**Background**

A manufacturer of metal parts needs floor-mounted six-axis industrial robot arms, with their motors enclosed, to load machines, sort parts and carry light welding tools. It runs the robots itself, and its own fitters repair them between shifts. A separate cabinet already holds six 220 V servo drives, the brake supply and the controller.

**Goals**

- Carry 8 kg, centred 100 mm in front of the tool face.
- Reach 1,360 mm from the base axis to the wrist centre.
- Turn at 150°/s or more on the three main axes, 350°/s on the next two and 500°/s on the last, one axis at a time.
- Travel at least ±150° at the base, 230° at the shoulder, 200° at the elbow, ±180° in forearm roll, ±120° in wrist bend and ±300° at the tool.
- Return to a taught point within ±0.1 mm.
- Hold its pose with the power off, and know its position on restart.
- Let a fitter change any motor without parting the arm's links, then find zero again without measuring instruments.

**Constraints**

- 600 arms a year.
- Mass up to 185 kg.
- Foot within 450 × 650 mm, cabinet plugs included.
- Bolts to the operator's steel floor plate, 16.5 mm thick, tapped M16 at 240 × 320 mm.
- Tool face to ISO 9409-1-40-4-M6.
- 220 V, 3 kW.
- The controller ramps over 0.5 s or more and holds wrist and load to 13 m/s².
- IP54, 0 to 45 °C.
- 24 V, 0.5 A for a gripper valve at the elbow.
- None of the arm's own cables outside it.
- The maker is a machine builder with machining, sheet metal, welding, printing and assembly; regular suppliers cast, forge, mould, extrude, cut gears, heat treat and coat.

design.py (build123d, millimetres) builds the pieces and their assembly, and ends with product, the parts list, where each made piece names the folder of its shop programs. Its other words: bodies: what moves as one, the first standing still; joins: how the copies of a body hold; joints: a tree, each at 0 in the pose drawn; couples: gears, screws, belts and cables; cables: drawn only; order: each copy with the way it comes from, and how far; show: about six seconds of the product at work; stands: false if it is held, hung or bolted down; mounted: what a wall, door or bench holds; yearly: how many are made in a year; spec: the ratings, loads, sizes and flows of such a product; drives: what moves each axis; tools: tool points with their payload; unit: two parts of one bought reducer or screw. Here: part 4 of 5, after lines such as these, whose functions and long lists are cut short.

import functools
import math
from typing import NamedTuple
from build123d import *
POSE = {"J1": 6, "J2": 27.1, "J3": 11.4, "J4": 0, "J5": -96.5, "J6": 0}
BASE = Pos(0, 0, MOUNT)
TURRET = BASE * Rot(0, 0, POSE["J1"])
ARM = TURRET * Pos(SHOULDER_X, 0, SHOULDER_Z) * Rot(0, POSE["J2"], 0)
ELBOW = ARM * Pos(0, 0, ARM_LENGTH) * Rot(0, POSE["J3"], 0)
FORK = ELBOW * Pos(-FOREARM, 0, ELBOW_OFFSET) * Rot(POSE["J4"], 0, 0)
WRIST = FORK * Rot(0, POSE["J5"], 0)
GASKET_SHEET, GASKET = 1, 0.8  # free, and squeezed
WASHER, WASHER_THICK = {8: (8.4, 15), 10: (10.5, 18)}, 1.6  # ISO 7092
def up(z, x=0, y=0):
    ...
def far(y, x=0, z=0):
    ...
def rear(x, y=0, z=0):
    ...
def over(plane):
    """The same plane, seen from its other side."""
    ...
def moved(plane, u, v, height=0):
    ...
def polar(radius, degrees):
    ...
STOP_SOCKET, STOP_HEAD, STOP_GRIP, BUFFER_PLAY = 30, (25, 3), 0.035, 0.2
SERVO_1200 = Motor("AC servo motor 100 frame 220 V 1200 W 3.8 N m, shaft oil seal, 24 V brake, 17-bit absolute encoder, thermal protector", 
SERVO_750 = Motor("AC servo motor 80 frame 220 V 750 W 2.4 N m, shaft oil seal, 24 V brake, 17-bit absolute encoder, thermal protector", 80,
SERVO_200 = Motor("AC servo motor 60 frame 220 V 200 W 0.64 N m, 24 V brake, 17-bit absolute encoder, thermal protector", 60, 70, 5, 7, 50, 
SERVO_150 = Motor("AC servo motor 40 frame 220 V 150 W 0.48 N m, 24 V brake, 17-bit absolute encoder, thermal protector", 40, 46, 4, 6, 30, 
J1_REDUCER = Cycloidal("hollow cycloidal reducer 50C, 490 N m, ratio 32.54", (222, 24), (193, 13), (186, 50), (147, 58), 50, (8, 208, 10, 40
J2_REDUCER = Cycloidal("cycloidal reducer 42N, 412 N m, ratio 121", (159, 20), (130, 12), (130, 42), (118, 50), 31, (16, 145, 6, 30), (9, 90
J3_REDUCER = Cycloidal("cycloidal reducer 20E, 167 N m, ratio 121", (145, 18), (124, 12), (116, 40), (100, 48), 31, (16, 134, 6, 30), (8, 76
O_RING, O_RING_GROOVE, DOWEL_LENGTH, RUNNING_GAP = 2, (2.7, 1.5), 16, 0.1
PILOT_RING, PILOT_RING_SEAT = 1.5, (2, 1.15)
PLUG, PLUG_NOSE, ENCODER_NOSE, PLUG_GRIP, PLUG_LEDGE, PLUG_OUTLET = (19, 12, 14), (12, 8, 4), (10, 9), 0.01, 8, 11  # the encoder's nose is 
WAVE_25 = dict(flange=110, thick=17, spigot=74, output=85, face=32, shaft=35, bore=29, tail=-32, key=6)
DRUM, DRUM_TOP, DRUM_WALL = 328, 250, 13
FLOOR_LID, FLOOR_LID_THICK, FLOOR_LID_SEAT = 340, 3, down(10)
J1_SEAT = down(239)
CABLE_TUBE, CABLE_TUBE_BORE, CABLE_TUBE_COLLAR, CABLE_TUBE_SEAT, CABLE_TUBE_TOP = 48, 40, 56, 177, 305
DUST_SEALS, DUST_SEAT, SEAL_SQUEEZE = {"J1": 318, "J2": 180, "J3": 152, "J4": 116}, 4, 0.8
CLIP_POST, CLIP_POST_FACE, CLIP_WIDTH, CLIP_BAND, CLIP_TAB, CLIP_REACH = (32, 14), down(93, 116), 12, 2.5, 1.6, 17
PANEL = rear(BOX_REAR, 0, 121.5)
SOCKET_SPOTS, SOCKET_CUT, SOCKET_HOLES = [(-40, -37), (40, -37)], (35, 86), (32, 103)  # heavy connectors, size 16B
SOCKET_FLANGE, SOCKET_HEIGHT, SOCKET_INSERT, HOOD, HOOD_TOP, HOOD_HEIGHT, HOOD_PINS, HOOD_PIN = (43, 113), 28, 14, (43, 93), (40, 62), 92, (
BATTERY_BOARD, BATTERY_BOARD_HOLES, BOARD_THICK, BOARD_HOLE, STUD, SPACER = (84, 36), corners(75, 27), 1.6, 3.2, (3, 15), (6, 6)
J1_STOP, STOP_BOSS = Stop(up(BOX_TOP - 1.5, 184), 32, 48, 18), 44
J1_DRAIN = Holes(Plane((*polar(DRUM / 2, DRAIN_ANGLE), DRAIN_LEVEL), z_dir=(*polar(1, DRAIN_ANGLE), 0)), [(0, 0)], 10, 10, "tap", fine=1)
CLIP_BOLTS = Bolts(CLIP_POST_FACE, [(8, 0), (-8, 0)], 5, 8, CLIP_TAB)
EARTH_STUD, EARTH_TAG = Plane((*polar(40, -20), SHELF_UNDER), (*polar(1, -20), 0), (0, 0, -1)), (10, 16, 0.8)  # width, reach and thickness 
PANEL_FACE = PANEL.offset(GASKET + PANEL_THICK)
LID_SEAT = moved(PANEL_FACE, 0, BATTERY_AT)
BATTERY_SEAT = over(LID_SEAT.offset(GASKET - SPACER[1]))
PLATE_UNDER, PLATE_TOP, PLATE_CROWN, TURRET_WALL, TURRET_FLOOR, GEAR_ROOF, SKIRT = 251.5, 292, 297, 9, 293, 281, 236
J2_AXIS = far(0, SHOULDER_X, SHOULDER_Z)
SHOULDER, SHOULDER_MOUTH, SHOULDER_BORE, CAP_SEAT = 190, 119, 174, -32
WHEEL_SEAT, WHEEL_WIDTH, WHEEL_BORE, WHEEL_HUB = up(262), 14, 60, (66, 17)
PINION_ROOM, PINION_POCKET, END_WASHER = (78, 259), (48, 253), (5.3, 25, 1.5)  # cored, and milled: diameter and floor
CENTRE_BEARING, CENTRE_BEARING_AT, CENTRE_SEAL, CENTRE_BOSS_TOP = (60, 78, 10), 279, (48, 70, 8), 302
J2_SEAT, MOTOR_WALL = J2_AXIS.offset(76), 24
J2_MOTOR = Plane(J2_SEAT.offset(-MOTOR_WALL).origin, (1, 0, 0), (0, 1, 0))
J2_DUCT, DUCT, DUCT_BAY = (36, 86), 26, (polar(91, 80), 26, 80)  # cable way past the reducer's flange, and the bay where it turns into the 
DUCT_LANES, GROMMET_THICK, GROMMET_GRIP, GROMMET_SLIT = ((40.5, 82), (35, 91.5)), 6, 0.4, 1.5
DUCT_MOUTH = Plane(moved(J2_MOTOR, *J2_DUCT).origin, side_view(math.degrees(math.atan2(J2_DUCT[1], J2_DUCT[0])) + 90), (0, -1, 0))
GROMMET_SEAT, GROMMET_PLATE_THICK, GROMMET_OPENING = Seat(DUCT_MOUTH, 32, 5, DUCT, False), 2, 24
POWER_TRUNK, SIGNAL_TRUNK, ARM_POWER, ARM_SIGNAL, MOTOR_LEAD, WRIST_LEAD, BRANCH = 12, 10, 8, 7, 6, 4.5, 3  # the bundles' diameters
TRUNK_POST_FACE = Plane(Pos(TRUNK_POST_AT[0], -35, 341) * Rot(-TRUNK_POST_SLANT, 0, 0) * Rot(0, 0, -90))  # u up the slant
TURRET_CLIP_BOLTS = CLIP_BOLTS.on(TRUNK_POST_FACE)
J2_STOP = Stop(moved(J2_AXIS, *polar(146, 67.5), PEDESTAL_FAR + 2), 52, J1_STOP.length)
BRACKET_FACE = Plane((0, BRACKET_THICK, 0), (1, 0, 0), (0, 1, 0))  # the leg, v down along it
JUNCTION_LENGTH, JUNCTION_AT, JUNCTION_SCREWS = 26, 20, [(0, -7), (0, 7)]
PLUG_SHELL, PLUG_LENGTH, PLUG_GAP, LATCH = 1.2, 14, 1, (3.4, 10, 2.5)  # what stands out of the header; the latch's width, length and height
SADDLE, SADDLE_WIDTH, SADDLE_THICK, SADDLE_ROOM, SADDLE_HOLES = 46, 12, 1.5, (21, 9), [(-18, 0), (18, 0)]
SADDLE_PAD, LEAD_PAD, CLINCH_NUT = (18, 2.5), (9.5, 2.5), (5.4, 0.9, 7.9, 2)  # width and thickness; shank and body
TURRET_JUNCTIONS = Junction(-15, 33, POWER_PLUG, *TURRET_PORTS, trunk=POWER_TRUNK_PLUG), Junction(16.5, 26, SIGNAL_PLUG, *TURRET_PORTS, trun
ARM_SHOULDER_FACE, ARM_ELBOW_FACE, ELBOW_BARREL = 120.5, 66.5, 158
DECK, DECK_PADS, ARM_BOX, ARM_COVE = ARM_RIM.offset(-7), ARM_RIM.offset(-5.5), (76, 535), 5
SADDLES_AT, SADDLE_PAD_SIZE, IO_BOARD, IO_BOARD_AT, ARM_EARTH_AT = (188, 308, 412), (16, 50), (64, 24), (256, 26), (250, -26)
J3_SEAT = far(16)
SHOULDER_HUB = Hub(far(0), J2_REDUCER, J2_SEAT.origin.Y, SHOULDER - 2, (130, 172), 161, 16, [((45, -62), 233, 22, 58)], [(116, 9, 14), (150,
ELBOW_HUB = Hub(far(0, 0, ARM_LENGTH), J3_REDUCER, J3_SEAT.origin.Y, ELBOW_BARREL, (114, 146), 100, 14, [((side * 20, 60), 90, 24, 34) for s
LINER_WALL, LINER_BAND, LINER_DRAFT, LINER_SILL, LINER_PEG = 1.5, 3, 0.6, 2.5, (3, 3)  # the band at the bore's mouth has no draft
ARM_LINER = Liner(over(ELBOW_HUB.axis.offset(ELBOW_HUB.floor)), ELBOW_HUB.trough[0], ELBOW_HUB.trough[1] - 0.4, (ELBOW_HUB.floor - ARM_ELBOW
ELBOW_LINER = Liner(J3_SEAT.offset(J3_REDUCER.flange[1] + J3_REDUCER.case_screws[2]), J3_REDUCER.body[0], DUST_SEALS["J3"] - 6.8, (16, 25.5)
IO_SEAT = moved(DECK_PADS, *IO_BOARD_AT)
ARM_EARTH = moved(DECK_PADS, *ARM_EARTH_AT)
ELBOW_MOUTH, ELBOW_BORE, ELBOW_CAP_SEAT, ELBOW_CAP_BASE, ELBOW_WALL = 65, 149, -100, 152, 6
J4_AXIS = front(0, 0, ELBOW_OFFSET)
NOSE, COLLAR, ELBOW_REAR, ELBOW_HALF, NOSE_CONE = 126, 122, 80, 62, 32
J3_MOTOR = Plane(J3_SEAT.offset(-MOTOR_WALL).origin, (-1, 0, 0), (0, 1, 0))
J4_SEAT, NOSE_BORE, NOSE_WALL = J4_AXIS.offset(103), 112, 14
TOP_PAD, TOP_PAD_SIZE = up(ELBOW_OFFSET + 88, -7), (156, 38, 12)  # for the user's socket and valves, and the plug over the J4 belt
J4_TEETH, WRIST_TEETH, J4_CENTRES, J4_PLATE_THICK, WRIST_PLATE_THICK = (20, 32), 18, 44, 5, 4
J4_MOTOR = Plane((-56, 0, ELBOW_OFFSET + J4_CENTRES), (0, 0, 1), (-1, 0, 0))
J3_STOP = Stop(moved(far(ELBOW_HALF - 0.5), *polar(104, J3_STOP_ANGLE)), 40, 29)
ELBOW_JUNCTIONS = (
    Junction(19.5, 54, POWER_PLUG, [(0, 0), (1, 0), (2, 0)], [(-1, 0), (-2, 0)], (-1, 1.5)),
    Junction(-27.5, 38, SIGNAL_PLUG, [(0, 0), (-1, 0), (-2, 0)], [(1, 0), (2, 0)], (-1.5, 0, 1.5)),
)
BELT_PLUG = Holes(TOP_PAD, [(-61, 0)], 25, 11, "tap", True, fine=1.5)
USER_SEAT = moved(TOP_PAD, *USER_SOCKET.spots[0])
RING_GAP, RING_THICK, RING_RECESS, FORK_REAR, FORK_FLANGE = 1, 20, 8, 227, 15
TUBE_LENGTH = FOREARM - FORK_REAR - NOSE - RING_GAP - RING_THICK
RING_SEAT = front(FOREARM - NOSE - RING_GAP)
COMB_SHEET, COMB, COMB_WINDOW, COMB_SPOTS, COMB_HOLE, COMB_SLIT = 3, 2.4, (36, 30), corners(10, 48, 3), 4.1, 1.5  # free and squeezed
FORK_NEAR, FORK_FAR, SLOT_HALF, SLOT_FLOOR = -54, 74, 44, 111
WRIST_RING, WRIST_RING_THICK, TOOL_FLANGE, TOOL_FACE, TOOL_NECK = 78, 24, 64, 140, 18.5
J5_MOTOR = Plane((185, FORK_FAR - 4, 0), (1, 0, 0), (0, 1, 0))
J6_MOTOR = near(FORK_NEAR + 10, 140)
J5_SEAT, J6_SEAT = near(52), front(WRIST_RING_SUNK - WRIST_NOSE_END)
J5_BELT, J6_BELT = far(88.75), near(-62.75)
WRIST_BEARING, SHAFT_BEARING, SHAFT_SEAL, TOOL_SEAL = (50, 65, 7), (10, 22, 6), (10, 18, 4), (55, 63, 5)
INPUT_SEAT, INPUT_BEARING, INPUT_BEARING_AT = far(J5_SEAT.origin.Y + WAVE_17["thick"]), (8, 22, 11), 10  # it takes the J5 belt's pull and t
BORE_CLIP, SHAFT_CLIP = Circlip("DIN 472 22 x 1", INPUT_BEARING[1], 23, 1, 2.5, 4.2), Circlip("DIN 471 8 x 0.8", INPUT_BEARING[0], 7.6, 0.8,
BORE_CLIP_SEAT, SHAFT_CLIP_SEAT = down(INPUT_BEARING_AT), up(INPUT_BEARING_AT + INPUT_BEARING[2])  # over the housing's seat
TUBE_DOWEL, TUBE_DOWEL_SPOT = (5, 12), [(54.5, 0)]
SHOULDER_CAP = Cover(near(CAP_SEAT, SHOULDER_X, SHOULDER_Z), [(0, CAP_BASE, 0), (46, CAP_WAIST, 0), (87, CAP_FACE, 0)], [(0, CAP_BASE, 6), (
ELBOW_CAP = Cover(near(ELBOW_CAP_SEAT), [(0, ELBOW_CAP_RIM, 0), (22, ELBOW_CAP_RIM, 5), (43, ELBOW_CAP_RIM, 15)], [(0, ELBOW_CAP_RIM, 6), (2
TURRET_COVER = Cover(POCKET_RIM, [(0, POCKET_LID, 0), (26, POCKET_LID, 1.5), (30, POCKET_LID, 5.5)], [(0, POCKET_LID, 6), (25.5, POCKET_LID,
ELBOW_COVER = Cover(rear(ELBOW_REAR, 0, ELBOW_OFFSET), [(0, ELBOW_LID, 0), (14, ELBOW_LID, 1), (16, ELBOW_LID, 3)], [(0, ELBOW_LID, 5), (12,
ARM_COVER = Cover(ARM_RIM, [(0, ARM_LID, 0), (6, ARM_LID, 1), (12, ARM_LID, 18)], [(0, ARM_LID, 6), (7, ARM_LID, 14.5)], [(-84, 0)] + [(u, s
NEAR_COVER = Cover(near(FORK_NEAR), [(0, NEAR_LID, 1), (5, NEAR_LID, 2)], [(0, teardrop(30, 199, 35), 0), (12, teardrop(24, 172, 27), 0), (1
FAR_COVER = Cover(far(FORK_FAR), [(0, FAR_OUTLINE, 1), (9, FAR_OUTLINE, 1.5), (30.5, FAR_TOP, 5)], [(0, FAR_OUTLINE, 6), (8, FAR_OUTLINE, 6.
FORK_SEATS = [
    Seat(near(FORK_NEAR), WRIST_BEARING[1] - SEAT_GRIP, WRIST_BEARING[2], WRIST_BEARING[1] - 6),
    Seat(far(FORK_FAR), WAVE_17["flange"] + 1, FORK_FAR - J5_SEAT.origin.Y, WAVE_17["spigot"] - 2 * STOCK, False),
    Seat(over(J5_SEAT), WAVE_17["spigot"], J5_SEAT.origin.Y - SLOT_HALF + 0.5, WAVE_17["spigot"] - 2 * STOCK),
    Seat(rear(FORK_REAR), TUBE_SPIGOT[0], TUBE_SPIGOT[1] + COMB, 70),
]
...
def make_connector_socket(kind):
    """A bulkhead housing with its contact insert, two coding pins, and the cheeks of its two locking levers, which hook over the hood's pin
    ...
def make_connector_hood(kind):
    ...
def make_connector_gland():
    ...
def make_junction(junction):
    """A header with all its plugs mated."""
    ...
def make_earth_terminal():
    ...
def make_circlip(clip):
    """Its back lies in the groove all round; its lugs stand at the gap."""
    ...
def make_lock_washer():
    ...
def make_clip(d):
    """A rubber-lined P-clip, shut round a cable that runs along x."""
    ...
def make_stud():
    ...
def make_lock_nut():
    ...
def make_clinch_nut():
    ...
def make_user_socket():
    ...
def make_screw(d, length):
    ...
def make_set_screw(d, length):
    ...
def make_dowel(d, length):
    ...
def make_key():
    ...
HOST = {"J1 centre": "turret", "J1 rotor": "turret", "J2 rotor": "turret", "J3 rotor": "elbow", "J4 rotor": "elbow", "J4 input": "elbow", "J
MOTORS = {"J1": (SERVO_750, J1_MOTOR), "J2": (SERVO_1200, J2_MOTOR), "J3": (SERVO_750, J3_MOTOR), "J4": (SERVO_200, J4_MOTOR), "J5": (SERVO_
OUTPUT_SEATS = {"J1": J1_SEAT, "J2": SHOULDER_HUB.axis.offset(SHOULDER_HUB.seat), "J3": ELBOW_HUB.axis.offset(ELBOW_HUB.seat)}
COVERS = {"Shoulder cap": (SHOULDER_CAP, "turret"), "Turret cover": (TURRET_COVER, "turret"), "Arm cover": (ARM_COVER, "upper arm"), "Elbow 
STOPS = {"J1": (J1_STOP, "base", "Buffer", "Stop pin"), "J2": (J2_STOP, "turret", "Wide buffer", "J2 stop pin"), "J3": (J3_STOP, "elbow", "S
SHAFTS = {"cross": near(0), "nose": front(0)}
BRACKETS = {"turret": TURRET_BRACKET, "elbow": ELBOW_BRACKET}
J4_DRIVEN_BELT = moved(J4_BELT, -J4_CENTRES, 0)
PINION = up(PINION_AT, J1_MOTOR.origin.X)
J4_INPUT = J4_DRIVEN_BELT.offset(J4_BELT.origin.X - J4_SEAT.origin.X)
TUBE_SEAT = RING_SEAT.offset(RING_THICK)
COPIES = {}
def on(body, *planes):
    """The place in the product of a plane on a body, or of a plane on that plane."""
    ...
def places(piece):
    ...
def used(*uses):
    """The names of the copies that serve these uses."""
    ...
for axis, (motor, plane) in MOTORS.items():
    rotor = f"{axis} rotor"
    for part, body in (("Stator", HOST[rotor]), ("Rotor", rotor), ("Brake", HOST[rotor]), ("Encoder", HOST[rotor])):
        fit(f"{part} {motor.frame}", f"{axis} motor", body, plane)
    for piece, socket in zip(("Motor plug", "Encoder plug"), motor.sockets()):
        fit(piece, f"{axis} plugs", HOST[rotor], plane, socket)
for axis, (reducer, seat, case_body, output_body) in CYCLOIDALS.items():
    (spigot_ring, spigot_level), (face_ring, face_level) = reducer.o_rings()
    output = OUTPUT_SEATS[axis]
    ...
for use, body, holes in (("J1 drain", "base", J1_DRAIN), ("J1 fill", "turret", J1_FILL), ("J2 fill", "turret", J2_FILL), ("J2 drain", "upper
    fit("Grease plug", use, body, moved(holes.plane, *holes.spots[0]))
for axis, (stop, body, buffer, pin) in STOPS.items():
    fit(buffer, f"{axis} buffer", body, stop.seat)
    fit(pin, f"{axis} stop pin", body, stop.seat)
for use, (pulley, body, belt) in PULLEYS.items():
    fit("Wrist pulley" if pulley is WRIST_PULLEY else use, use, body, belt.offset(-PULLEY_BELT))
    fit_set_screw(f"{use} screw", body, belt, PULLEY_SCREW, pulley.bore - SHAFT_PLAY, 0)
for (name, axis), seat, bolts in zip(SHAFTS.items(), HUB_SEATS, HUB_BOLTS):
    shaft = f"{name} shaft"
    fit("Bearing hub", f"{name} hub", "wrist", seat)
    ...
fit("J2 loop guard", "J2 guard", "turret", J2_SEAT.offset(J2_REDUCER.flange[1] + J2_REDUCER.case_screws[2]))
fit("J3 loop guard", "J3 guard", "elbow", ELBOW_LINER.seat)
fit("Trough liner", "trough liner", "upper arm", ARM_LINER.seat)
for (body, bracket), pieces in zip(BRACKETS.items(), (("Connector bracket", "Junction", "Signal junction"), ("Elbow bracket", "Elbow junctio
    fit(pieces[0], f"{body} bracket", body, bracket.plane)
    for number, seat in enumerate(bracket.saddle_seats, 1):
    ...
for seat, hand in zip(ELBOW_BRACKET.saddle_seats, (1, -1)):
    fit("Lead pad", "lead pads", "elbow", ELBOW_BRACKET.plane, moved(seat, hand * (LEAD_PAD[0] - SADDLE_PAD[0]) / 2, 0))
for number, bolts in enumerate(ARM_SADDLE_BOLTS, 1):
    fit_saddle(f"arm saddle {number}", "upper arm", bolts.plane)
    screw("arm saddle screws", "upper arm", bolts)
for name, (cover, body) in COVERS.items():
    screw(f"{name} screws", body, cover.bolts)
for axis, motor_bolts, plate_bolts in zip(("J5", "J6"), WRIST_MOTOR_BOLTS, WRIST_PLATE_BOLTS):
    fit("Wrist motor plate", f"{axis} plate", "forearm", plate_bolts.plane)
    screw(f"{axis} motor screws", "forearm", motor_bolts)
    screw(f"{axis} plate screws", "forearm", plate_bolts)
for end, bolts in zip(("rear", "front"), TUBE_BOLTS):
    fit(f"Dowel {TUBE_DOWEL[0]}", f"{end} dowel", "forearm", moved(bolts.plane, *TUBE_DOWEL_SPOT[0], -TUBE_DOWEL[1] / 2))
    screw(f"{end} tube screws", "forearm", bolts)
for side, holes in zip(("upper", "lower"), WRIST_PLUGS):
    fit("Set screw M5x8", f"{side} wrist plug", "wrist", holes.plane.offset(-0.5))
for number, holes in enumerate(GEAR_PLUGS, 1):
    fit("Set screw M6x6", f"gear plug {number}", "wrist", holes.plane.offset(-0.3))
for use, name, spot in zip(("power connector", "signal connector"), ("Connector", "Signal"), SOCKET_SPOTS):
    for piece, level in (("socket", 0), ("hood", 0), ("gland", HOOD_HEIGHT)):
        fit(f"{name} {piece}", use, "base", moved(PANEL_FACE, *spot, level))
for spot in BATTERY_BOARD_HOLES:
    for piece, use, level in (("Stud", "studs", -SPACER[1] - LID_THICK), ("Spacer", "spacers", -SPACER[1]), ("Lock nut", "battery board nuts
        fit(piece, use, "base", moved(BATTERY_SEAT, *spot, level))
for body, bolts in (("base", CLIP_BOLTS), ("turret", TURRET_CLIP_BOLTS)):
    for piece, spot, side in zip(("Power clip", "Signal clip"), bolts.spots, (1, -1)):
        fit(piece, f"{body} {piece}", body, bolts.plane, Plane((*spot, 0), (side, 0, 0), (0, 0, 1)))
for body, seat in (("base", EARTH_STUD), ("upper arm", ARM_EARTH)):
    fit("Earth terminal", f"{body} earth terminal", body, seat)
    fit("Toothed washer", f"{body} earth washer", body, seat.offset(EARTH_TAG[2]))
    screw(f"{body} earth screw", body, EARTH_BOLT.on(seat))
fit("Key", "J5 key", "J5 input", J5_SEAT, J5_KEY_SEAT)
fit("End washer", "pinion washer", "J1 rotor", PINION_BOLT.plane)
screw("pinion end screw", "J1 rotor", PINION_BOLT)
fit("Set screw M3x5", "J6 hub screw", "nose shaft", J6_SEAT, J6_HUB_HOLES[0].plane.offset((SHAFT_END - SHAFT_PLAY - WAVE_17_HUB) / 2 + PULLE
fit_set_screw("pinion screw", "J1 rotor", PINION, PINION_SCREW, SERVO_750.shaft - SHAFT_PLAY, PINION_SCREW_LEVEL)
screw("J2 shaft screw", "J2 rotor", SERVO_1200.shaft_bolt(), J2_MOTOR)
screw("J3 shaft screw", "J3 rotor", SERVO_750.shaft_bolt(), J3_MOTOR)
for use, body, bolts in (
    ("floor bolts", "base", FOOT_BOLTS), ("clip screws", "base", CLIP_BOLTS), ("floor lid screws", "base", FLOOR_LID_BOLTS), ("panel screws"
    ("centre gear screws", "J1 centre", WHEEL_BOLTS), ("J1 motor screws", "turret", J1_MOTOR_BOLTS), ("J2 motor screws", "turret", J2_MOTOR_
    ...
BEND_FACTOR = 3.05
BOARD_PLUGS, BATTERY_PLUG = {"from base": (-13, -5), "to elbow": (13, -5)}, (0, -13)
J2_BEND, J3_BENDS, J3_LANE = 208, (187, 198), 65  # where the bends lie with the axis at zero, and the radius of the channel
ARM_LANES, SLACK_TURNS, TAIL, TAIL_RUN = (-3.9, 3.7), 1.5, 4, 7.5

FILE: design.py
BUNDLE_LANES = {"turret": ARM_LANES, "elbow": (29, -29)}
POWER, SIGNAL, EARTH = "orange rubber", "grey rubber", "green rubber"


def numbers(vector):
    return [round(value, 6) for value in vector]


def at(body, plane, *points):
    """Corners of a cable's way, given on a plane of a body."""
    return [(body, (on(body, plane) * Pos(*point)).position) for point in points]


def leg(body, axis, radius, level, start, bend, apex):
    """One leg of a rolling loop: round a joint's axis from a start angle to the bend, whose corner lies at the radius apex."""
    end = bend - math.copysign(27, bend - start)
    count = math.ceil(abs(end - start) / 22)
    step = (end - start) / count
    return at(body, axis, *[(*polar(radius / math.cos(math.radians(step / 2)), start + k * step), level) for k in range(count + 1)], (*polar(apex, bend), level))


def j2_loop(radius, apex, start, end):
    bend = J2_BEND + POSE["J2"] / 2
    return leg("turret", J2_AXIS, radius, 107.3, start, bend, apex) + leg("upper arm", SHOULDER_HUB.axis, radius, 156.6, end, bend - POSE["J2"], apex)[::-1]


def j3_loop(which, start, end):
    bend, level = J3_BENDS[which] + POSE["J3"] / 2, LINER_WALL + (ARM_POWER, ARM_SIGNAL)[which] / 2
    arm, elbow = ARM_LINER.seat.origin.Y - level, ELBOW_LINER.seat.origin.Y + level
    return leg("upper arm", ELBOW_HUB.axis, J3_LANE, arm, start, bend, J3_LANE + 1) + leg("elbow", far(0), J3_LANE, elbow, end, bend - POSE["J3"], J3_LANE + 1)[::-1]


def cable(d, finish, *ways):
    """A cable along straight runs, with each corner rounded to three diameters or more."""
    bodies, points = zip(*[corner for way in ways for corner in way])
    runs = [b - a for a, b in zip(points, points[1:])]
    ahead = [run.normalized() for run in runs]
    turns = [math.radians(a.get_angle(b)) for a, b in zip(ahead, ahead[1:])]
    least = [0] + [BEND_FACTOR * d * math.tan(angle / 2) for angle in turns] + [0]
    spare = [run.length - least[k] - least[k + 1] for k, run in enumerate(runs)]
    through = [(bodies[0], points[0], ahead[0])]
    for k, angle in enumerate(turns, 1):
        before, after = ahead[k - 1], ahead[k]
        reach = least[k] + min(spare[k - 1] / 2, spare[k] / 2, 3 * least[k]) * (1 if angle < 0.8 else 0.1)
        arc, count = Edge.make_tangent_arc(points[k] - before * reach, before, points[k] + after * reach), math.ceil(angle / 0.6)
        through += [(bodies[k], arc @ (n / count), arc % (n / count)) for n in range(count + 1) if (arc @ (n / count) - through[-1][1]).length > 0.6]
    through = [stop for stop in through if (stop[1] - points[-1]).length > 0.6] + [(bodies[-1], points[-1], ahead[-1])]
    return {"d": d, "finish": finish, "through": [[body, [round(value, 2) for value in point], numbers(way)] for body, point, way in through]}


def from_plug(axis, which, run):
    motor, plane = MOTORS[axis]
    socket = Plane(plane.location * motor.sockets()[which].location)
    return at(HOST[f"{axis} rotor"], socket, (PLUG[0] / 2, 0, PLUG_OUTLET), (PLUG[0] / 2 + run, 0, PLUG_OUTLET))


def on_bracket(body, *points):
    """u across the leg, v down along it, and the height over it."""
    return at(body, Plane(BRACKETS[body].plane.location * BRACKET_FACE.location), *points)


def from_end(body, which, place, run):
    """Out of a plug at the end of the power (0) or signal (1) junction."""
    junction, v = BRACKETS[body].junctions[which], JUNCTION_AT + JUNCTION_LENGTH / 2 + PLUG_LENGTH
    across, level = junction.port(*place)
    return on_bracket(body, (junction.at + across, v, level), (junction.at + across, v + run, level))


def lead_end(body, which, number, run):
    return from_end(body, which, BRACKETS[body].junctions[which].leads[number], run)


def arm_end(body, which, run, number=1):
    """From one of an arm bundle's three plugs to its lane under the saddle."""
    lane, level = BUNDLE_LANES[body][which], (ARM_POWER, ARM_SIGNAL)[which] / 2
    start = from_end(body, which, BRACKETS[body].junctions[which].arm[number], TAIL_RUN)
    return start + under_saddle(body, lane, level, SADDLE_WIDTH / 2 + TAIL_RUN, run)


def tails(body, which):
    """A third of an arm bundle's cores fan out to each of its outer plugs."""
    return [cable((WRIST_LEAD, TAIL)[which], (POWER, SIGNAL)[which], arm_end(body, which, 0, number)) for number in (0, 2)]


def from_top(body, which, number, run):
    junction = BRACKETS[body].junctions[which]
    u, height = junction.at + junction.port((junction.tops or (0,))[number])[0], junction.height + PLUG_LENGTH
    return on_bracket(body, (u, JUNCTION_AT, height), (u, JUNCTION_AT, height + run))


def under_saddle(body, u, height, before, after):
    v = BRACKETS[body].saddle_bolts.spots[0][1]
    return on_bracket(body, (u, v - before, height), (u, v + after, height))


def in_link(body, *points):
    return at(body, Plane.XY, *points)


def on_deck(*points):
    return at("upper arm", DECK_PADS, *points)


def from_socket(which, run, y=0, z=0):
    u, v = SOCKET_SPOTS[which]
    return at("base", PANEL_FACE, (u + y, v + z, -SOCKET_INSERT), (u + y, v + z, -SOCKET_INSERT - run))


def through_clip(which, d):
    """From a socket through a coil, which lets it come 200 mm out of the base, and through its clip, which keeps the twist of J1 off the contacts."""
    side, (u, _), coil = (-1, 1)[which], CLIP_BOLTS.spots[which], 6.2 * d
    clip = at("base", CLIP_POST_FACE, (u - 30, -side * CLIP_REACH, d / 2 + CLIP_BAND))
    return from_socket(which, coil + 8) + in_link("base", (243 - coil, 36 * side, 85 + coil), (243, 26 * side, 85 + coil), (243, 17 * side, 84.5)) + clip


def through_turret_clip(which, d, before, after):
    """Up the slant of the turret's post, whose clip takes the trunk's weight and the twist of J1 before they reach the plugs."""
    side, (u, _) = (1, -1)[which], TURRET_CLIP_BOLTS.spots[which]
    return at("turret", TRUNK_POST_FACE, *[(u + run, side * CLIP_REACH, d / 2 + CLIP_BAND) for run in (-before, after)])


def branch(plug, saddle):
    """Four cores between the grey bundle, which they join under a saddle, and the signal board."""
    u, v = (a + b for a, b in zip(IO_BOARD_AT, BOARD_PLUGS[plug]))
    lane = ARM_LANES[1] + (ARM_SIGNAL + BRANCH) / 2
    return cable(BRANCH, SIGNAL, on_deck((u, v, 3.8), (u, lane, 3.8), (saddle, lane, 5)))


def wrist_lead(axis, which):
    """From the elbow's junction, under a saddle and through the sleeve; in the tube a coil takes up the twist of J4, and the comb holds its end."""
    high, side = axis == "J6", (1, -1)[which]
    lane, level = COMB_SPOTS[(3, 2, 1, 0)[2 * high + which]]
    phase, steps = math.degrees(math.atan2(level, lane)), round(6 * SLACK_TURNS)
    coil = [(FORK_REAR + 42 + 19 * k, *polar(30, phase + 60 * k)) for k in range(steps, -1, -1)]
    outlet = (FORK.inverse() * Pos(from_plug(axis, which, 1)[0][1])).position.Y
    sleeve = (-math.copysign(4, lane), -math.copysign(4, level))
    mouth = ((2, -9), (-7, 6), (3, 7), (-1, 9))[2 * high + which]
    return cable(
        WRIST_LEAD, (POWER, SIGNAL)[which],
        lead_end("elbow", which, high, 8), under_saddle("elbow", side * (21.6, 16.9)[high], SADDLE_ROOM[1] / 2, 14, (15, 9)[high]),
        at("elbow", J4_AXIS, (*mouth, 62)),
        in_link("forearm", (FORK_REAR + TUBE_LENGTH - 10, *sleeve), *coil, (FORK_REAR + 14, lane, level), (FORK_REAR - 16, lane, level)), from_plug(axis, which, abs(lane - outlet))[::-1],
    )


CABLES = [
    cable(POWER_TRUNK, POWER, through_clip(0, POWER_TRUNK), in_link("base", (7, -4, 84), (7, -4, CABLE_TUBE_SEAT)), in_link("turret", (8, 4, 320)), through_turret_clip(0, POWER_TRUNK, 17, 28), from_top("turret", 0, 0, 60)[::-1]),
    cable(SIGNAL_TRUNK, SIGNAL, through_clip(1, SIGNAL_TRUNK), in_link("base", (-7, 4, 84), (-7, 4, CABLE_TUBE_SEAT)), through_turret_clip(1, SIGNAL_TRUNK, 33, 29), from_top("turret", 1, 0, 53)[::-1]),
    cable(MOTOR_LEAD, POWER, from_plug("J1", 0, 12), in_link("turret", (41, -62, 363), (40, 22, 347)), lead_end("turret", 0, 1, 24)[::-1]),
    cable(MOTOR_LEAD, SIGNAL, from_plug("J1", 1, 31), in_link("turret", (26, -62, 304), (-24, -9, 319)), lead_end("turret", 1, 1, 24)[::-1]),
    cable(MOTOR_LEAD, POWER, from_plug("J2", 0, 10), in_link("turret", (-88, -29, 361), (-46, 8, 350), (-14, 18, 352)), lead_end("turret", 0, 0, 20)[::-1]),
    cable(MOTOR_LEAD, SIGNAL, from_plug("J2", 1, 8), in_link("turret", (-83, -27, 379), (-45, 12, 378)), lead_end("turret", 1, 0, 19)[::-1]),
    cable(
        ARM_POWER, POWER, arm_end("turret", 0, 16), in_link("turret", (-40, 17, 326), (-82, 8, 349)), at("turret", J2_AXIS, (*DUCT_LANES[0], 15), (*DUCT_LANES[0], 110)),
        j2_loop(70.5, 73, 93, -32), in_link("upper arm", (26, 154.5, 80), (-1, 157, 117)), on_deck((160, ARM_LANES[0], 4), (467, ARM_LANES[0], 4)), in_link("upper arm", (-17, 93, 494), (-22, 92, 520)),
        j3_loop(0, 120, -52), in_link("elbow", (31, 48, 64), (22, 38, 96), (11, -12, 90), (-43, -7, 98)), arm_end("elbow", 0, 25)[::-1],
    ),
    cable(
        ARM_SIGNAL, SIGNAL, arm_end("turret", 1, 8), in_link("turret", (-73, 19, 350)), at("turret", J2_AXIS, (*DUCT_LANES[1], 21), (*DUCT_LANES[1], 108)),
        j2_loop(79, 81, 90, -37), in_link("upper arm", (34, 154.5, 83), (8, 157, 119)), on_deck((162, ARM_LANES[1], 3.5), (466, ARM_LANES[1], 3.5)), in_link("upper arm", (20, 97, 498), (22, 92, 520)),
        j3_loop(1, 420, 245), in_link("elbow", (0, 46, 66), (28, 46, 120), (-49, 9, 88)), arm_end("elbow", 1, 31)[::-1],
    ),
    *[tail for body in BRACKETS for which in (0, 1) for tail in tails(body, which)],
    branch("from base", SADDLES_AT[0]), branch("to elbow", SADDLES_AT[1]),
    cable(MOTOR_LEAD, POWER, from_plug("J3", 0, 49), in_link("elbow", (51, -30, 96), (50, 51, 96), (60, 51, 176)), from_top("elbow", 0, 0, 22)[::-1]),
    cable(MOTOR_LEAD, SIGNAL, from_plug("J3", 1, 64), in_link("elbow", (10, -50, 105), (12, -51, 175)), from_top("elbow", 1, 0, 26)[::-1]),
    cable(WRIST_LEAD, POWER, from_plug("J4", 0, 19), in_link("elbow", (8, 59, 196)), from_top("elbow", 0, 1, 16)[::-1]),
    cable(WRIST_LEAD, SIGNAL, from_plug("J4", 1, 38), in_link("elbow", (-14, 51, 158), (31, 52, 156), (51, 47, 196), (60, 10, 194)), from_top("elbow", 1, 2, 28)[::-1]),
    cable(BRANCH, SIGNAL, at("elbow", USER_SEAT, (0, 0, -10), (0, 0, -20)), from_top("elbow", 1, 1, 36)[::-1]),
    *[wrist_lead(axis, which) for axis in ("J5", "J6") for which in (0, 1)],
    cable(BRANCH, EARTH, at("base", EARTH_STUD, (EARTH_TAG[1], 0, 2.4), (EARTH_TAG[1] + 10, 0, 2.4)), in_link("base", (120, -52, 112), (190, -56, 112), (190, -70, 50)), from_socket(0, 30, -12, -28)[::-1]),
    cable(BRANCH, EARTH, at("upper arm", ARM_EARTH, (EARTH_TAG[1], 0, 2.4), (EARTH_TAG[1] + 6, 0, 2.4)), on_deck((SADDLES_AT[1] - 20, ARM_LANES[0] - 5, 1.6), (SADDLES_AT[1], ARM_LANES[0] - 5, 1.6))),
    cable(BRANCH, "red rubber", at("base", BATTERY_SEAT, (*BATTERY_PLUG, 4), (*BATTERY_PLUG, 40)), in_link("base", (215, 70, 196), (190, 70, 112)), from_socket(1, 40, 12, 28)[::-1]),  # with slack to take out the lid
]


if __name__ == "__main__":
    assembly = Compound(children=[
        BASE * make_base(),  # Base-1
        on("base", up(CABLE_TUBE_SEAT)) * make_cable_tube(),  # Cable tube-1
        on("base", FLOOR_LID_SEAT) * make_floor_gasket(),  # Floor gasket-1
        on("base", FLOOR_LID_SEAT.offset(GASKET)) * make_floor_lid(),  # Floor lid-1
        on("base", PANEL) * make_panel_gasket(),  # Panel gasket-1
        on("base", PANEL.offset(GASKET)) * make_connector_plate(),  # Connector plate-1
        on("base", LID_SEAT) * make_lid_gasket(),  # Lid gasket-1
        on("base", LID_SEAT.offset(GASKET)) * make_battery_lid(),  # Battery lid-1
        on("base", BATTERY_SEAT) * make_battery_board(),  # Battery board-1
        *[place * make_stud() for place in places("Stud")],  # Stud
        *[place * make_ring(BOARD_HOLE, *SPACER) for place in places("Spacer")],  # Spacer
        *[place * make_lock_nut() for place in places("Lock nut")],  # Lock nut
        *[place * make_connector_socket("power") for place in places("Connector socket")],  # Connector socket
        *[place * make_connector_socket("signal") for place in places("Signal socket")],  # Signal socket
        *[place * make_connector_hood("power") for place in places("Connector hood")],  # Connector hood
        *[place * make_connector_hood("signal") for place in places("Signal hood")],  # Signal hood
        *[place * make_connector_gland() for place in places("Connector gland")],  # Connector gland
        *[place * make_connector_gland() for place in places("Signal gland")],  # Signal gland
        *[place * make_earth_terminal() for place in places("Earth terminal")],  # Earth terminal
        *[place * make_lock_washer() for place in places("Toothed washer")],  # Toothed washer

        *[place * make_clip(POWER_TRUNK) for place in places("Power clip")],  # Power clip
        *[place * make_clip(SIGNAL_TRUNK) for place in places("Signal clip")],  # Signal clip
        on("base", up(DRUM_TOP - DUST_SEAT)) * make_face_seal(DUST_SEALS["J1"], PLATE_UNDER - DRUM_TOP),  # J1 seal-1
        on("turret", J1_SEAT) * make_cycloidal_case(J1_REDUCER),  # J1 reducer case-1
        on("base", J1_SEAT) * make_cycloidal_output(J1_REDUCER),  # J1 reducer output-1
        on("turret", J1_SEAT) * make_j1_input(),  # J1 reducer input-1
        on("turret", WHEEL_SEAT) * make_centre_gear(),  # Centre gear-1
        on("turret", PINION) * make_pinion(),  # Pinion-1
        on("turret", up(CENTRE_BEARING_AT)) * make_inner_ring(CENTRE_BEARING),  # Centre bearing inner ring-1
        on("turret", up(CENTRE_BEARING_AT)) * make_outer_ring(CENTRE_BEARING),  # Centre bearing outer ring-1
        on("turret", up(CENTRE_BEARING_AT + CENTRE_BEARING[2] + 1)) * make_lip_seal(CENTRE_SEAL),  # Centre seal-1
        TURRET * make_turret(),  # Turret-1
        TURRET * TURRET_COVER.place * make_turret_cover(),  # Turret cover-1
        on("turret", TURRET_COVER.seat) * make_cover_gasket(TURRET_COVER),  # Turret cover gasket-1
        TURRET * SHOULDER_CAP.place * make_shoulder_cap(),  # Shoulder cap-1
        on("turret", SHOULDER_CAP.seat) * make_cover_gasket(SHOULDER_CAP),  # Shoulder cap gasket-1
        on("turret", moved(J2_MOTOR, *J2_DUCT, GROMMET_SEAT.depth - GROMMET_THICK)) * make_duct_grommet(),  # Duct grommet-1
        on("turret", DUCT_MOUTH) * make_grommet_plate(),  # Grommet plate-1
        on("turret", J2_SEAT) * make_cycloidal_case(J2_REDUCER),  # J2 reducer case-1
        on("upper arm", OUTPUT_SEATS["J2"]) * make_cycloidal_output(J2_REDUCER),  # J2 reducer output-1
        on("turret", J2_MOTOR) * make_input_gear(J2_REDUCER, SERVO_1200),  # J2 reducer input-1
        on("turret", J2_AXIS.offset(SHOULDER_MOUTH - DUST_SEAT)) * make_face_seal(DUST_SEALS["J2"], ARM_SHOULDER_FACE - SHOULDER_MOUTH),  # J2 seal-1
        ARM * make_upper_arm(),  # Upper arm-1
        ARM * ARM_COVER.place * make_arm_cover(),  # Arm cover-1
        on("upper arm", ARM_COVER.seat) * make_cover_gasket(ARM_COVER),  # Arm cover gasket-1
        on("upper arm", IO_SEAT) * make_signal_board(),  # Signal board-1
        on("elbow", J3_SEAT) * make_cycloidal_case(J3_REDUCER),  # J3 reducer case-1
        on("upper arm", OUTPUT_SEATS["J3"]) * make_cycloidal_output(J3_REDUCER),  # J3 reducer output-1
        on("elbow", J3_MOTOR) * make_input_gear(J3_REDUCER, SERVO_750),  # J3 reducer input-1
        on("elbow", far(ELBOW_MOUTH - DUST_SEAT)) * make_face_seal(DUST_SEALS["J3"], ARM_ELBOW_FACE - ELBOW_MOUTH),  # J3 seal-1
        ELBOW * make_elbow_housing(),  # Elbow housing-1
        on("elbow", USER_SEAT) * make_user_socket(),  # User socket-1
        on("elbow", moved(TOP_PAD, *BELT_PLUG.spots[0])) * make_belt_plug(),  # Belt plug-1
        ELBOW * ELBOW_CAP.place * make_elbow_cap(),  # Elbow cap-1
        on("elbow", ELBOW_CAP.seat) * make_cover_gasket(ELBOW_CAP),  # Elbow cap gasket-1
        ELBOW * ELBOW_COVER.place * make_elbow_cover(),  # Elbow cover-1
        on("elbow", ELBOW_COVER.seat) * make_cover_gasket(ELBOW_COVER),  # Elbow cover gasket-1
        on("elbow", J4_MOTOR) * make_j4_motor_plate(),  # J4 motor plate-1
        *[place * make_j4_motor_pulley() for place in places("J4 motor pulley")],  # J4 motor pulley
        *[place * make_j4_reducer_pulley() for place in places("J4 reducer pulley")],  # J4 reducer pulley
        on("elbow", J4_DRIVEN_BELT) * make_belt(J4_DRIVEN, J4_DRIVER, J4_CENTRES),  # J4 belt-1
        on("elbow", J4_SEAT) * make_j4_case(),  # J4 reducer case-1
        on("forearm", RING_SEAT.offset(RING_RECESS - WAVE_25["face"])) * make_j4_output(),  # J4 reducer output-1
        on("elbow", J4_INPUT) * make_j4_input(),  # J4 reducer input-1
        on("elbow", J4_AXIS.offset(NOSE - DUST_SEAT)) * make_face_seal(DUST_SEALS["J4"], RING_GAP),  # J4 seal-1
        on("forearm", RING_SEAT) * make_output_ring(),  # Output ring-1
        on("forearm", RING_SEAT.offset(SLEEVE_SEAT)) * make_cable_sleeve(),  # Cable sleeve-1
        on("forearm", RING_SEAT.offset(RING_WEB)) * make_tube_gasket(),  # Tube gasket-1
        on("forearm", rear(FORK_REAR - FORK_SEATS[3].depth)) * make_cable_comb(),  # Cable comb-1
        on("forearm", TUBE_SEAT) * make_forearm_tube(),  # Forearm tube-1
        FORK * make_wrist_fork(),  # Wrist fork-1
        FORK * NEAR_COVER.place * make_near_wrist_cover(),  # Near wrist cover-1
        on("forearm", NEAR_COVER.seat) * make_cover_gasket(NEAR_COVER),  # Near wrist cover gasket-1
        FORK * FAR_COVER.place * make_far_wrist_cover(),  # Far wrist cover-1
        on("forearm", FAR_COVER.seat) * make_cover_gasket(FAR_COVER),  # Far wrist cover gasket-1
        *[place * make_wrist_motor_plate() for place in places("Wrist motor plate")],  # Wrist motor plate
        *[place * make_wrist_pulley() for place in places("Wrist pulley")],  # Wrist pulley
        on("forearm", J5_BELT) * make_belt(WRIST_PULLEY, WRIST_PULLEY, J5_MOTOR.origin.X),  # J5 belt-1
        on("forearm", J6_BELT) * make_belt(WRIST_PULLEY, WRIST_PULLEY, J6_MOTOR.origin.X),  # J6 belt-1
        on("forearm", J5_SEAT) * make_wrist_case(),  # J5 reducer case-1
        on("wrist", J5_SEAT) * make_wrist_output(),  # J5 reducer output-1
        on("forearm", J5_SEAT) * make_j5_input(),  # J5 reducer input-1
        on("forearm", INPUT_SEAT) * make_j5_input_housing(),  # J5 input housing-1
        on("forearm", INPUT_SEAT.offset(INPUT_BEARING_AT)) * make_inner_ring(INPUT_BEARING),  # Input bearing inner ring-1
        on("forearm", INPUT_SEAT.offset(INPUT_BEARING_AT)) * make_outer_ring(INPUT_BEARING),  # Input bearing outer ring-1
        on("forearm", INPUT_SEAT, BORE_CLIP_SEAT) * make_circlip(BORE_CLIP),  # Bore circlip-1
        on("forearm", INPUT_SEAT, SHAFT_CLIP_SEAT) * make_circlip(SHAFT_CLIP),  # Shaft circlip-1
        WRIST * make_wrist_body(),  # Wrist body-1
        on("wrist", far(FORK_NEAR)) * make_inner_ring(WRIST_BEARING),  # Wrist bearing inner ring-1
        on("forearm", far(FORK_NEAR)) * make_outer_ring(WRIST_BEARING),  # Wrist bearing outer ring-1
        *[place * make_bearing_hub() for place in places("Bearing hub")],  # Bearing hub
        *[place * make_mitre_shaft() for place in places("Mitre shaft")],  # Mitre shaft
        *[place * make_mitre_gear() for place in places("Mitre gear")],  # Mitre gear
        *[place * make_key() for place in places("Key")],  # Key
        *[place * make_inner_ring(SHAFT_BEARING) for place in places("Shaft bearing inner ring")],  # Shaft bearing inner ring
        *[place * make_outer_ring(SHAFT_BEARING) for place in places("Shaft bearing outer ring")],  # Shaft bearing outer ring
        *[place * make_lip_seal(SHAFT_SEAL) for place in places("Shaft seal")],  # Shaft seal
        on("wrist", J6_SEAT) * make_wrist_case(),  # J6 reducer case-1
        on("flange", J6_SEAT) * make_wrist_output(),  # J6 reducer output-1
        on("wrist", J6_SEAT) * make_j6_input(),  # J6 reducer input-1
        on("wrist", J6_SEAT) * make_wrist_ring(),  # Wrist ring-1
        on("wrist", over(J6_SEAT.offset(WRIST_RING_THICK - 1))) * make_lip_seal(TOOL_SEAL),  # J6 seal-1
        on("flange", J6_SEAT) * make_tool_flange(),  # Tool flange-1
        *[place * make_stator(SERVO_1200) for place in places("Stator 100")],  # Stator 100
        *[place * make_rotor(SERVO_1200) for place in places("Rotor 100")],  # Rotor 100
        *[place * make_brake(SERVO_1200) for place in places("Brake 100")],  # Brake 100
        *[place * make_encoder(SERVO_1200) for place in places("Encoder 100")],  # Encoder 100
        *[place * make_stator(SERVO_750) for place in places("Stator 80")],  # Stator 80
        *[place * make_rotor(SERVO_750) for place in places("Rotor 80")],  # Rotor 80
        *[place * make_brake(SERVO_750) for place in places("Brake 80")],  # Brake 80
        *[place * make_encoder(SERVO_750) for place in places("Encoder 80")],  # Encoder 80
        *[place * make_stator(SERVO_200) for place in places("Stator 60")],  # Stator 60
        *[place * make_rotor(SERVO_200) for place in places("Rotor 60")],  # Rotor 60
        *[place * make_brake(SERVO_200) for place in places("Brake 60")],  # Brake 60
        *[place * make_encoder(SERVO_200) for place in places("Encoder 60")],  # Encoder 60
        *[place * make_stator(SERVO_150) for place in places("Stator 40")],  # Stator 40
        *[place * make_rotor(SERVO_150) for place in places("Rotor 40")],  # Rotor 40
        *[place * make_brake(SERVO_150) for place in places("Brake 40")],  # Brake 40
        *[place * make_encoder(SERVO_150) for place in places("Encoder 40")],  # Encoder 40
        *[place * make_motor_plug(plug_nose) for place in places("Motor plug")],  # Motor plug
        *[place * make_motor_plug(encoder_nose) for place in places("Encoder plug")],  # Encoder plug
        *[place * make_connector_bracket() for place in places("Connector bracket")],  # Connector bracket
        *[place * make_elbow_bracket() for place in places("Elbow bracket")],  # Elbow bracket
        *[place * make_junction(TURRET_JUNCTIONS[0]) for place in places("Junction")],  # Junction
        *[place * make_junction(TURRET_JUNCTIONS[1]) for place in places("Signal junction")],  # Signal junction
        *[place * make_junction(ELBOW_JUNCTIONS[0]) for place in places("Elbow junction")],  # Elbow junction
        *[place * make_junction(ELBOW_JUNCTIONS[1]) for place in places("Elbow signal junction")],  # Elbow signal junction
        *[place * make_saddle() for place in places("Saddle")],  # Saddle
        *[place * make_saddle_pad() for place in places("Saddle pad")],  # Saddle pad
        *[place * make_saddle_pad(LEAD_PAD) for place in places("Lead pad")],  # Lead pad
        *[place * make_loop_guard() for place in places("J2 loop guard")],  # J2 loop guard
        *[place * make_liner(ELBOW_LINER) for place in places("J3 loop guard")],  # J3 loop guard
        *[place * make_liner(ARM_LINER) for place in places("Trough liner")],  # Trough liner
        *[place * make_clinch_nut() for place in places("Clinch nut")],  # Clinch nut
        *[place * make_stop_pin(J1_STOP) for place in places("Stop pin")],  # Stop pin
        *[place * make_stop_pin(J2_STOP) for place in places("J2 stop pin")],  # J2 stop pin
        *[place * make_stop_pin(J3_STOP) for place in places("Short stop pin")],  # Short stop pin
        *[place * make_buffer(J1_STOP) for place in places("Buffer")],  # Buffer
        *[place * make_buffer(J2_STOP) for place in places("Wide buffer")],  # Wide buffer
        *[place * make_buffer(J3_STOP) for place in places("Short buffer")],  # Short buffer
        *[place * make_grease_plug() for place in places("Grease plug")],  # Grease plug
        *[place * make_o_ring(70, PILOT_RING) for place in places("O-ring 70x1.5")],  # O-ring 70x1.5
        *[place * make_o_ring(95, PILOT_RING) for place in places("O-ring 95x1.5")],  # O-ring 95x1.5
        *[place * make_o_ring(56, O_RING) for place in places("O-ring 56x2")],  # O-ring 56x2
        *[place * make_o_ring(68, O_RING) for place in places("O-ring 68x2")],  # O-ring 68x2
        *[place * make_o_ring(98, O_RING) for place in places("O-ring 98x2")],  # O-ring 98x2
        *[place * make_o_ring(121, O_RING) for place in places("O-ring 121x2")],  # O-ring 121x2
        *[place * make_o_ring(127, O_RING) for place in places("O-ring 127x2")],  # O-ring 127x2
        *[place * make_o_ring(190, O_RING) for place in places("O-ring 190x2")],  # O-ring 190x2
        *[place * make_ring(*WASHER[8], WASHER_THICK) for place in places("Washer M8")],  # Washer M8
        *[place * make_ring(*WASHER[10], WASHER_THICK) for place in places("Washer M10")],  # Washer M10
        *[place * make_ring(*END_WASHER) for place in places("End washer")],  # End washer
        *[place * make_dowel(*TUBE_DOWEL) for place in places("Dowel 5")],  # Dowel 5
        *[place * make_dowel(6, DOWEL_LENGTH) for place in places("Dowel 6")],  # Dowel 6
        *[place * make_dowel(8, DOWEL_LENGTH) for place in places("Dowel 8")],  # Dowel 8
        *[place * make_set_screw(3, 5) for place in places("Set screw M3x5")],  # Set screw M3x5
        *[place * make_set_screw(5, 5) for place in places("Set screw M5x5")],  # Set screw M5x5
        *[place * make_set_screw(5, 8) for place in places("Set screw M5x8")],  # Set screw M5x8
        *[place * make_set_screw(6, 6) for place in places("Set screw M6x6")],  # Set screw M6x6
        *[place * make_screw(3, 8) for place in places("Screw M3x8")],  # Screw M3x8
        *[place * make_screw(3, 16) for place in places("Screw M3x16")],  # Screw M3x16
        *[place * make_screw(3, 25) for place in places("Screw M3x25")],  # Screw M3x25
        *[place * make_screw(3, 40) for place in places("Screw M3x40")],  # Screw M3x40
        *[place * make_screw(4, 6) for place in places("Screw M4x6")],  # Screw M4x6
        *[place * make_screw(4, 8) for place in places("Screw M4x8")],  # Screw M4x8
        *[place * make_screw(4, 10) for place in places("Screw M4x10")],  # Screw M4x10
        *[place * make_screw(4, 12) for place in places("Screw M4x12")],  # Screw M4x12
        *[place * make_screw(4, 16) for place in places("Screw M4x16")],  # Screw M4x16
        *[place * make_screw(4, 25) for place in places("Screw M4x25")],  # Screw M4x25
        *[place * make_screw(5, 8) for place in places("Screw M5x8")],  # Screw M5x8
        *[place * make_screw(5, 10) for place in places("Screw M5x10")],  # Screw M5x10
        *[place * make_screw(5, 12) for place in places("Screw M5x12")],  # Screw M5x12
        *[place * make_screw(5, 16) for place in places("Screw M5x16")],  # Screw M5x16
        *[place * make_screw(5, 20) for place in places("Screw M5x20")],  # Screw M5x20
        *[place * make_screw(6, 16) for place in places("Screw M6x16")],  # Screw M6x16
        *[place * make_screw(6, 20) for place in places("Screw M6x20")],  # Screw M6x20
        *[place * make_screw(6, 30) for place in places("Screw M6x30")],  # Screw M6x30
        *[place * make_screw(8, 20) for place in places("Screw M8x20")],  # Screw M8x20
        *[place * make_screw(8, 25) for place in places("Screw M8x25")],  # Screw M8x25
        *[place * make_screw(10, 30) for place in places("Screw M10x30")],  # Screw M10x30
        *[place * make_screw(10, 35) for place in places("Screw M10x35")],  # Screw M10x35
        *[place * make_screw(10, 40) for place in places("Screw M10x40")],  # Screw M10x40
        *[place * make_screw(16, 35) for place in places("Screw M16x35")],  # Screw M16x35
    ])


# ---------------------------------------------------------------- The product
def heading(body, plane):
    return numbers(Plane(on(body, plane)).z_dir)


def made(folder, material, finish):
    return {"folder": folder, "material": material, "finish": finish}


def bought(name, material, finish, grams=None, holes=(), stud=None):
    """holes: its tapped holes; stud: diameter, pitch and length of a thread that hangs from z = 0."""
    threads = [{"male": False, "d": h.d, "pitch": h.pitch, "from": numbers(h.plane.from_local_coords((*spot, 0))), "to": numbers(h.plane.from_local_coords((*spot, -h.depth)))} for h in holes if h.kind == "tap" for spot in h.spots]
    threads += [{"male": True, "d": stud[0], "pitch": stud[1], "from": [0, 0, 0], "to": [0, 0, -stud[2]]}] if stud else []
    return {"bought": name, "material": material, "finish": finish, **({"grams": grams} if grams else {}), **({"threads": threads} if threads else {})}


def reducer_parts(axis, name, grams, output_threads, input_threads=()):
    return {f"{axis} reducer {part}": bought(name, "steel", "steel", mass, holes) for part, mass, holes in zip(("case", "output", "input"), grams, ((), output_threads, input_threads))}


def reducer(axis):
    return [f"{axis} reducer {part}-1" for part in ("case", "output", "input")]


def bearing(name):
    return [f"{name} bearing inner ring-1", f"{name} bearing outer ring-1"]


def hinge(name, carrier, moves, plane, **more):
    return {"name": name, "type": "hinge", "on": carrier, "moves": moves, "at": numbers(on(moves, plane).position), "axis": heading(moves, plane), **more}


def put(copies, body, plane, travel):
    """These copies come in against a plane's normal."""
    return {"put": [copies] if isinstance(copies, str) else copies, "from": heading(body, plane), "travel": travel}


def add_on(use, travel=60, way=1):
    """The copies of a use come in along their own axis."""
    place = next(copy.place for copies in COPIES.values() for copy in copies if copy.use == use)
    return {"put": used(use), "from": numbers(Plane(place).z_dir * way), "travel": travel}


def first(copies):
    return {"put": [copies] if isinstance(copies, str) else copies}


def group(name, *steps):
    return {"group": name, "steps": list(steps)}


def with_pulley(use, way=1):
    return [add_on(use, 40, way), add_on(f"{use} screw", 50)]


def between_flanges(use, bolts):
    """Each screw comes in from the side, and then along the tube."""
    frame = Plane(on("forearm", bolts.plane))
    return [{"put": [name], "path": [numbers(frame.z_dir * 30), numbers(frame.from_local_coords((*spot, 0)) - frame.origin)]} for name, spot in zip(used(use), bolts.spots)]


def covered(name):
    cover, body = COVERS[name]
    return [put(f"{name} gasket-1", body, cover.seat, 110), put(f"{name}-1", body, cover.seat, 110), add_on(f"{name} screws", 100)]


def cycloidal_group(axis):
    """The face ring is stuck into its groove with grease."""
    return group(f"{axis} reducer", first(reducer(axis)), {"put": used(f"{axis} spigot ring"), "in_place": "opened"}, add_on(f"{axis} face ring", 20), add_on(f"{axis} dowel", 30))


def motor_group(axis, *more):
    """The O-ring is stretched onto the motor's pilot, and goes in with it."""
    return group(f"{axis} motor", first(used(f"{axis} motor")), add_on(f"{axis} motor ring", 60), *more)


def with_stop(axis):
    stop, body = STOPS[axis][:2]
    return [group(f"{axis} stop", first(used(f"{axis} stop pin")), add_on(f"{axis} buffer", 90, -1)), put(f"@{axis} stop", body, stop.seat, 60)]


def earthed(body, travel):
    return [add_on(f"{body} earth {part}", travel) for part in ("terminal", "washer", "screw")]

def padded(use, body, plane, travel):
    """A saddle gets its pad, and goes on."""
    return [group(use, first(used(use)), add_on(f"{use} pad", 20, -1)), put(f"@{use}", body, plane, travel)]


def bracket_group(body, *more):
    """The bracket is held in front of its opening while the cables are plugged in and their saddles screwed down."""
    bracket = BRACKETS[body]
    face = Plane(bracket.plane.location * BRACKET_FACE.location)
    return group(
        f"{body} bracket", first(used(f"{body} bracket")), add_on(f"{body} nuts", 30), add_on(f"{body} junctions", 40), add_on(f"{body} junction screws", 30),
        *more, *[step for number in range(len(bracket.saddles)) for step in padded(f"{body} saddle {number + 1}", body, face, 30)], add_on(f"{body} saddle screws", 30),
    )


def cartridge(name):
    """A hub with its seal, bearings, shaft, keys and mitre gear. Each bearing is pressed by the ring that is tight."""
    return [
        group(f"{name} spindle", first(used(f"{name} shaft")), add_on(f"{name} inner bearing", 70)),
        group(
            f"{name} shaft", first(used(f"{name} hub")), add_on(f"{name} seal", 20, -1), put(f"@{name} spindle", "wrist", over(SHAFTS[name]), 70), add_on(f"{name} outer bearing", 30),
            add_on(f"{name} inner key", 30), add_on(f"{name} outer key", 30), add_on(f"{name} gear", 30, -1), add_on(f"{name} gear screw", 30),
            *([put(bearing("Wrist"), "wrist", far(0), 60), *with_pulley("cross pulley")] if name == "cross" else []),
        ),
    ]


def wrist_motor(axis):
    return group(f"{axis} motor", first(used(f"{axis} motor")), add_on(f"{axis} plate", 40), add_on(f"{axis} motor screws", 120), *with_pulley(f"{axis} motor pulley", -1))


def wrist_plugs(axis):
    """They come in through the bay at the motor's tail, and down into their sockets."""
    motor = Plane(on("forearm", MOTORS[axis][1]))
    return {"put": used(f"{axis} plugs"), "path": [numbers(motor.y_dir * (PLUG_NOSE[2] + 0.5)), numbers(motor.z_dir * -50)]}


WHITE, NITRILE = "#f1efe6 paint", "rubber NBR"
PAINTED_OVER = ("Screw M3x40", "Screw M4x12", "Screw M4x16", "Screw M5x20")  # for the heads that lie outside; the few of these sizes that lie inside are bare
PIECES = {
    "Base": made("base", "ductile iron", WHITE), "Turret": made("turret", "ductile iron", WHITE),
    **{name: made(name.lower().replace(" ", "_"), "aluminium A356", WHITE) for name in ("Upper arm", "Elbow housing", "Forearm tube", "Wrist fork", "Wrist body", *COVERS)},
    **{name: made(name.lower().replace(" ", "_"), NITRILE, "light grey rubber") for name in ("Floor gasket", "Panel gasket", "Lid gasket", "Tube gasket", "Cable comb", "Duct grommet", "Saddle pad", "Lead pad", *[f"{cover} gasket" for cover in COVERS])},
    "Output ring": made("output_ring", "aluminium 6061-T6", WHITE), "Wrist ring": made("wrist_ring", "aluminium 6061-T6", WHITE), "Tool flange": made("tool_flange", "steel C45", "blackened steel"),
    "Floor lid": made("floor_lid", "mild steel S235", "zinc steel"), "Connector plate": made("connector_plate", "mild steel S235", "black paint"), "Battery lid": made("battery_lid", "steel DC01", "black paint"),
    "Battery board": made("battery_board", "FR4", "green plastic"), "Signal board": made("signal_board", "FR4", "green plastic"),
    "Cable tube": made("cable_tube", "steel C45", "steel"),
    **{name: made(name.lower().replace(" ", "_"), "acetal (POM)", "white plastic") for name in ("Cable sleeve", "J2 loop guard", "J3 loop guard", "Trough liner")},
    "Stop pin": made("stop_pin", "mild steel S235", WHITE), **{name: made(name.lower().replace(" ", "_"), "alloy steel 42CrMo4", WHITE) for name in ("J2 stop pin", "Short stop pin")},
    "Centre gear": made("centre_gear", "case-hardening steel 16MnCr5", "steel"), "Pinion": made("pinion", "case-hardening steel 16MnCr5", "steel"),
    "J4 motor plate": made("j4_motor_plate", "mild steel S235", "zinc steel"), "Wrist motor plate": made("wrist_motor_plate", "mild steel S235", "zinc steel"),
    **{name: made(name.lower().replace(" ", "_"), "aluminium 6061-T6", "aluminium") for name in ("J4 motor pulley", "J4 reducer pulley", "Wrist pulley", "Bearing hub")},
    "J5 input housing": made("j5_input_housing", "steel C45", "blackened steel"),
    "Mitre shaft": made("mitre_shaft", "steel C45", "steel"), **{name: made(name.lower().replace(" ", "_"), "steel DC01", "zinc steel") for name in ("Connector bracket", "Elbow bracket", "Saddle", "Grommet plate")},
    **{
        f"{part} {motor.frame}": bought(motor.name, material, finish, grams, rotor_holes(motor) * (part == "Rotor"))
        for motor in (SERVO_1200, SERVO_750, SERVO_200, SERVO_150)
        for (part, material, finish), grams in zip((("Stator", "steel", "black paint"), ("Rotor", "steel", "steel"), ("Brake", "steel", "dark grey paint"), ("Encoder", "aluminium", "red paint")), motor.grams)
    },
    **reducer_parts("J1", J1_REDUCER.name, J1_REDUCER.grams, output_holes(J1_REDUCER), J1_INPUT_HOLES),
    **reducer_parts("J2", J2_REDUCER.name, J2_REDUCER.grams, output_holes(J2_REDUCER)),
    **reducer_parts("J3", J3_REDUCER.name, J3_REDUCER.grams, output_holes(J3_REDUCER)),
    **reducer_parts("J4", "strain wave reducer size 25, high torque, ratio 50, hollow shaft, crossed roller bearing 258 N m", (1000, 830, 270), WAVE_25_HOLES),
    **reducer_parts("J5", "strain wave reducer size 17, cup unit 37 long, high torque, ratio 80, wave generator on a plain shaft, crossed roller bearing", (380, 200, 90), WAVE_17_HOLES),
    **reducer_parts("J6", "strain wave reducer size 17, cup unit 37 long, ratio 50, keyed hub, crossed roller bearing", (380, 200, 100), WAVE_17_HOLES, J6_HUB_HOLES),
    **{f"{axis} belt": bought(f"timing belt HTD {length}-5M-9", "rubber", "black rubber") for axis, length in (("J4", 220), ("J5", 460), ("J6", 370))},
    "Mitre gear": bought("mitre gear, module 1.5, 20 teeth, hardened, bore 8 with keyway", "steel", "blackened steel", 38, MITRE_HOLES),
    **{
        f"{name} bearing {part} ring": bought("{} C3, {} x {} x {}".format(kind, *size), "steel", "steel") for part in ("inner", "outer")
        for name, kind, size in (("Centre", "ball bearing 6812", CENTRE_BEARING), ("Wrist", "sealed ball bearing 6810-2RS", WRIST_BEARING), ("Shaft", "sealed ball bearing 6900-2RS", SHAFT_BEARING), ("Input", "sealed double-row ball bearing 30/8-2RS", INPUT_BEARING))
    },
    **{f"{axis} seal": bought("shaft seal {} x {} x {}, NBR".format(*size), NITRILE, "black rubber") for axis, size in (("Centre", CENTRE_SEAL), ("J6", TOOL_SEAL), ("Shaft", SHAFT_SEAL))},
    **{f"{axis} seal": bought(f"axial lip seal {d}, NBR", NITRILE, "black rubber") for axis, d in DUST_SEALS.items()},
    **{name: bought(f"polyurethane buffer sleeve {stop.d} x {stop.pin + BUFFER_PLAY} x {stop.length}, 92 Shore A", "polyurethane", "#e9e4d2 plastic") for stop, _, name, _ in STOPS.values()},
    "Belt plug": bought("screw plug M25x1.5 with O-ring", "brass", WHITE, stud=(BELT_PLUG.d, BELT_PLUG.pitch, 8)), "End washer": bought("washer {} x {} x {}".format(*END_WASHER), "steel", "zinc steel"),
    "Grease plug": bought("screw plug VSTI M10x1-ED with NBR sealing ring", "steel", WHITE, stud=(J1_DRAIN.d, J1_DRAIN.pitch, 8)),
    "Key": bought("parallel key DIN 6885 A 3 x 3 x 10", "steel", "steel"), "Clinch nut": {"bought": "CLINCH M4"},
    "Stud": {"bought": "STUD M{}x{}".format(*STUD)}, "Spacer": bought(f"spacer {BOARD_HOLE} x {SPACER[0]} x {SPACER[1]}", "brass", "nickel"), "Lock nut": {"bought": "ISO10511 M3"},
    **{f"{use} clip": bought(f"rubber-lined cable clip DIN 3016, {d} x {CLIP_WIDTH}", "steel", "zinc steel") for use, d in (("Power", POWER_TRUNK), ("Signal", SIGNAL_TRUNK))},
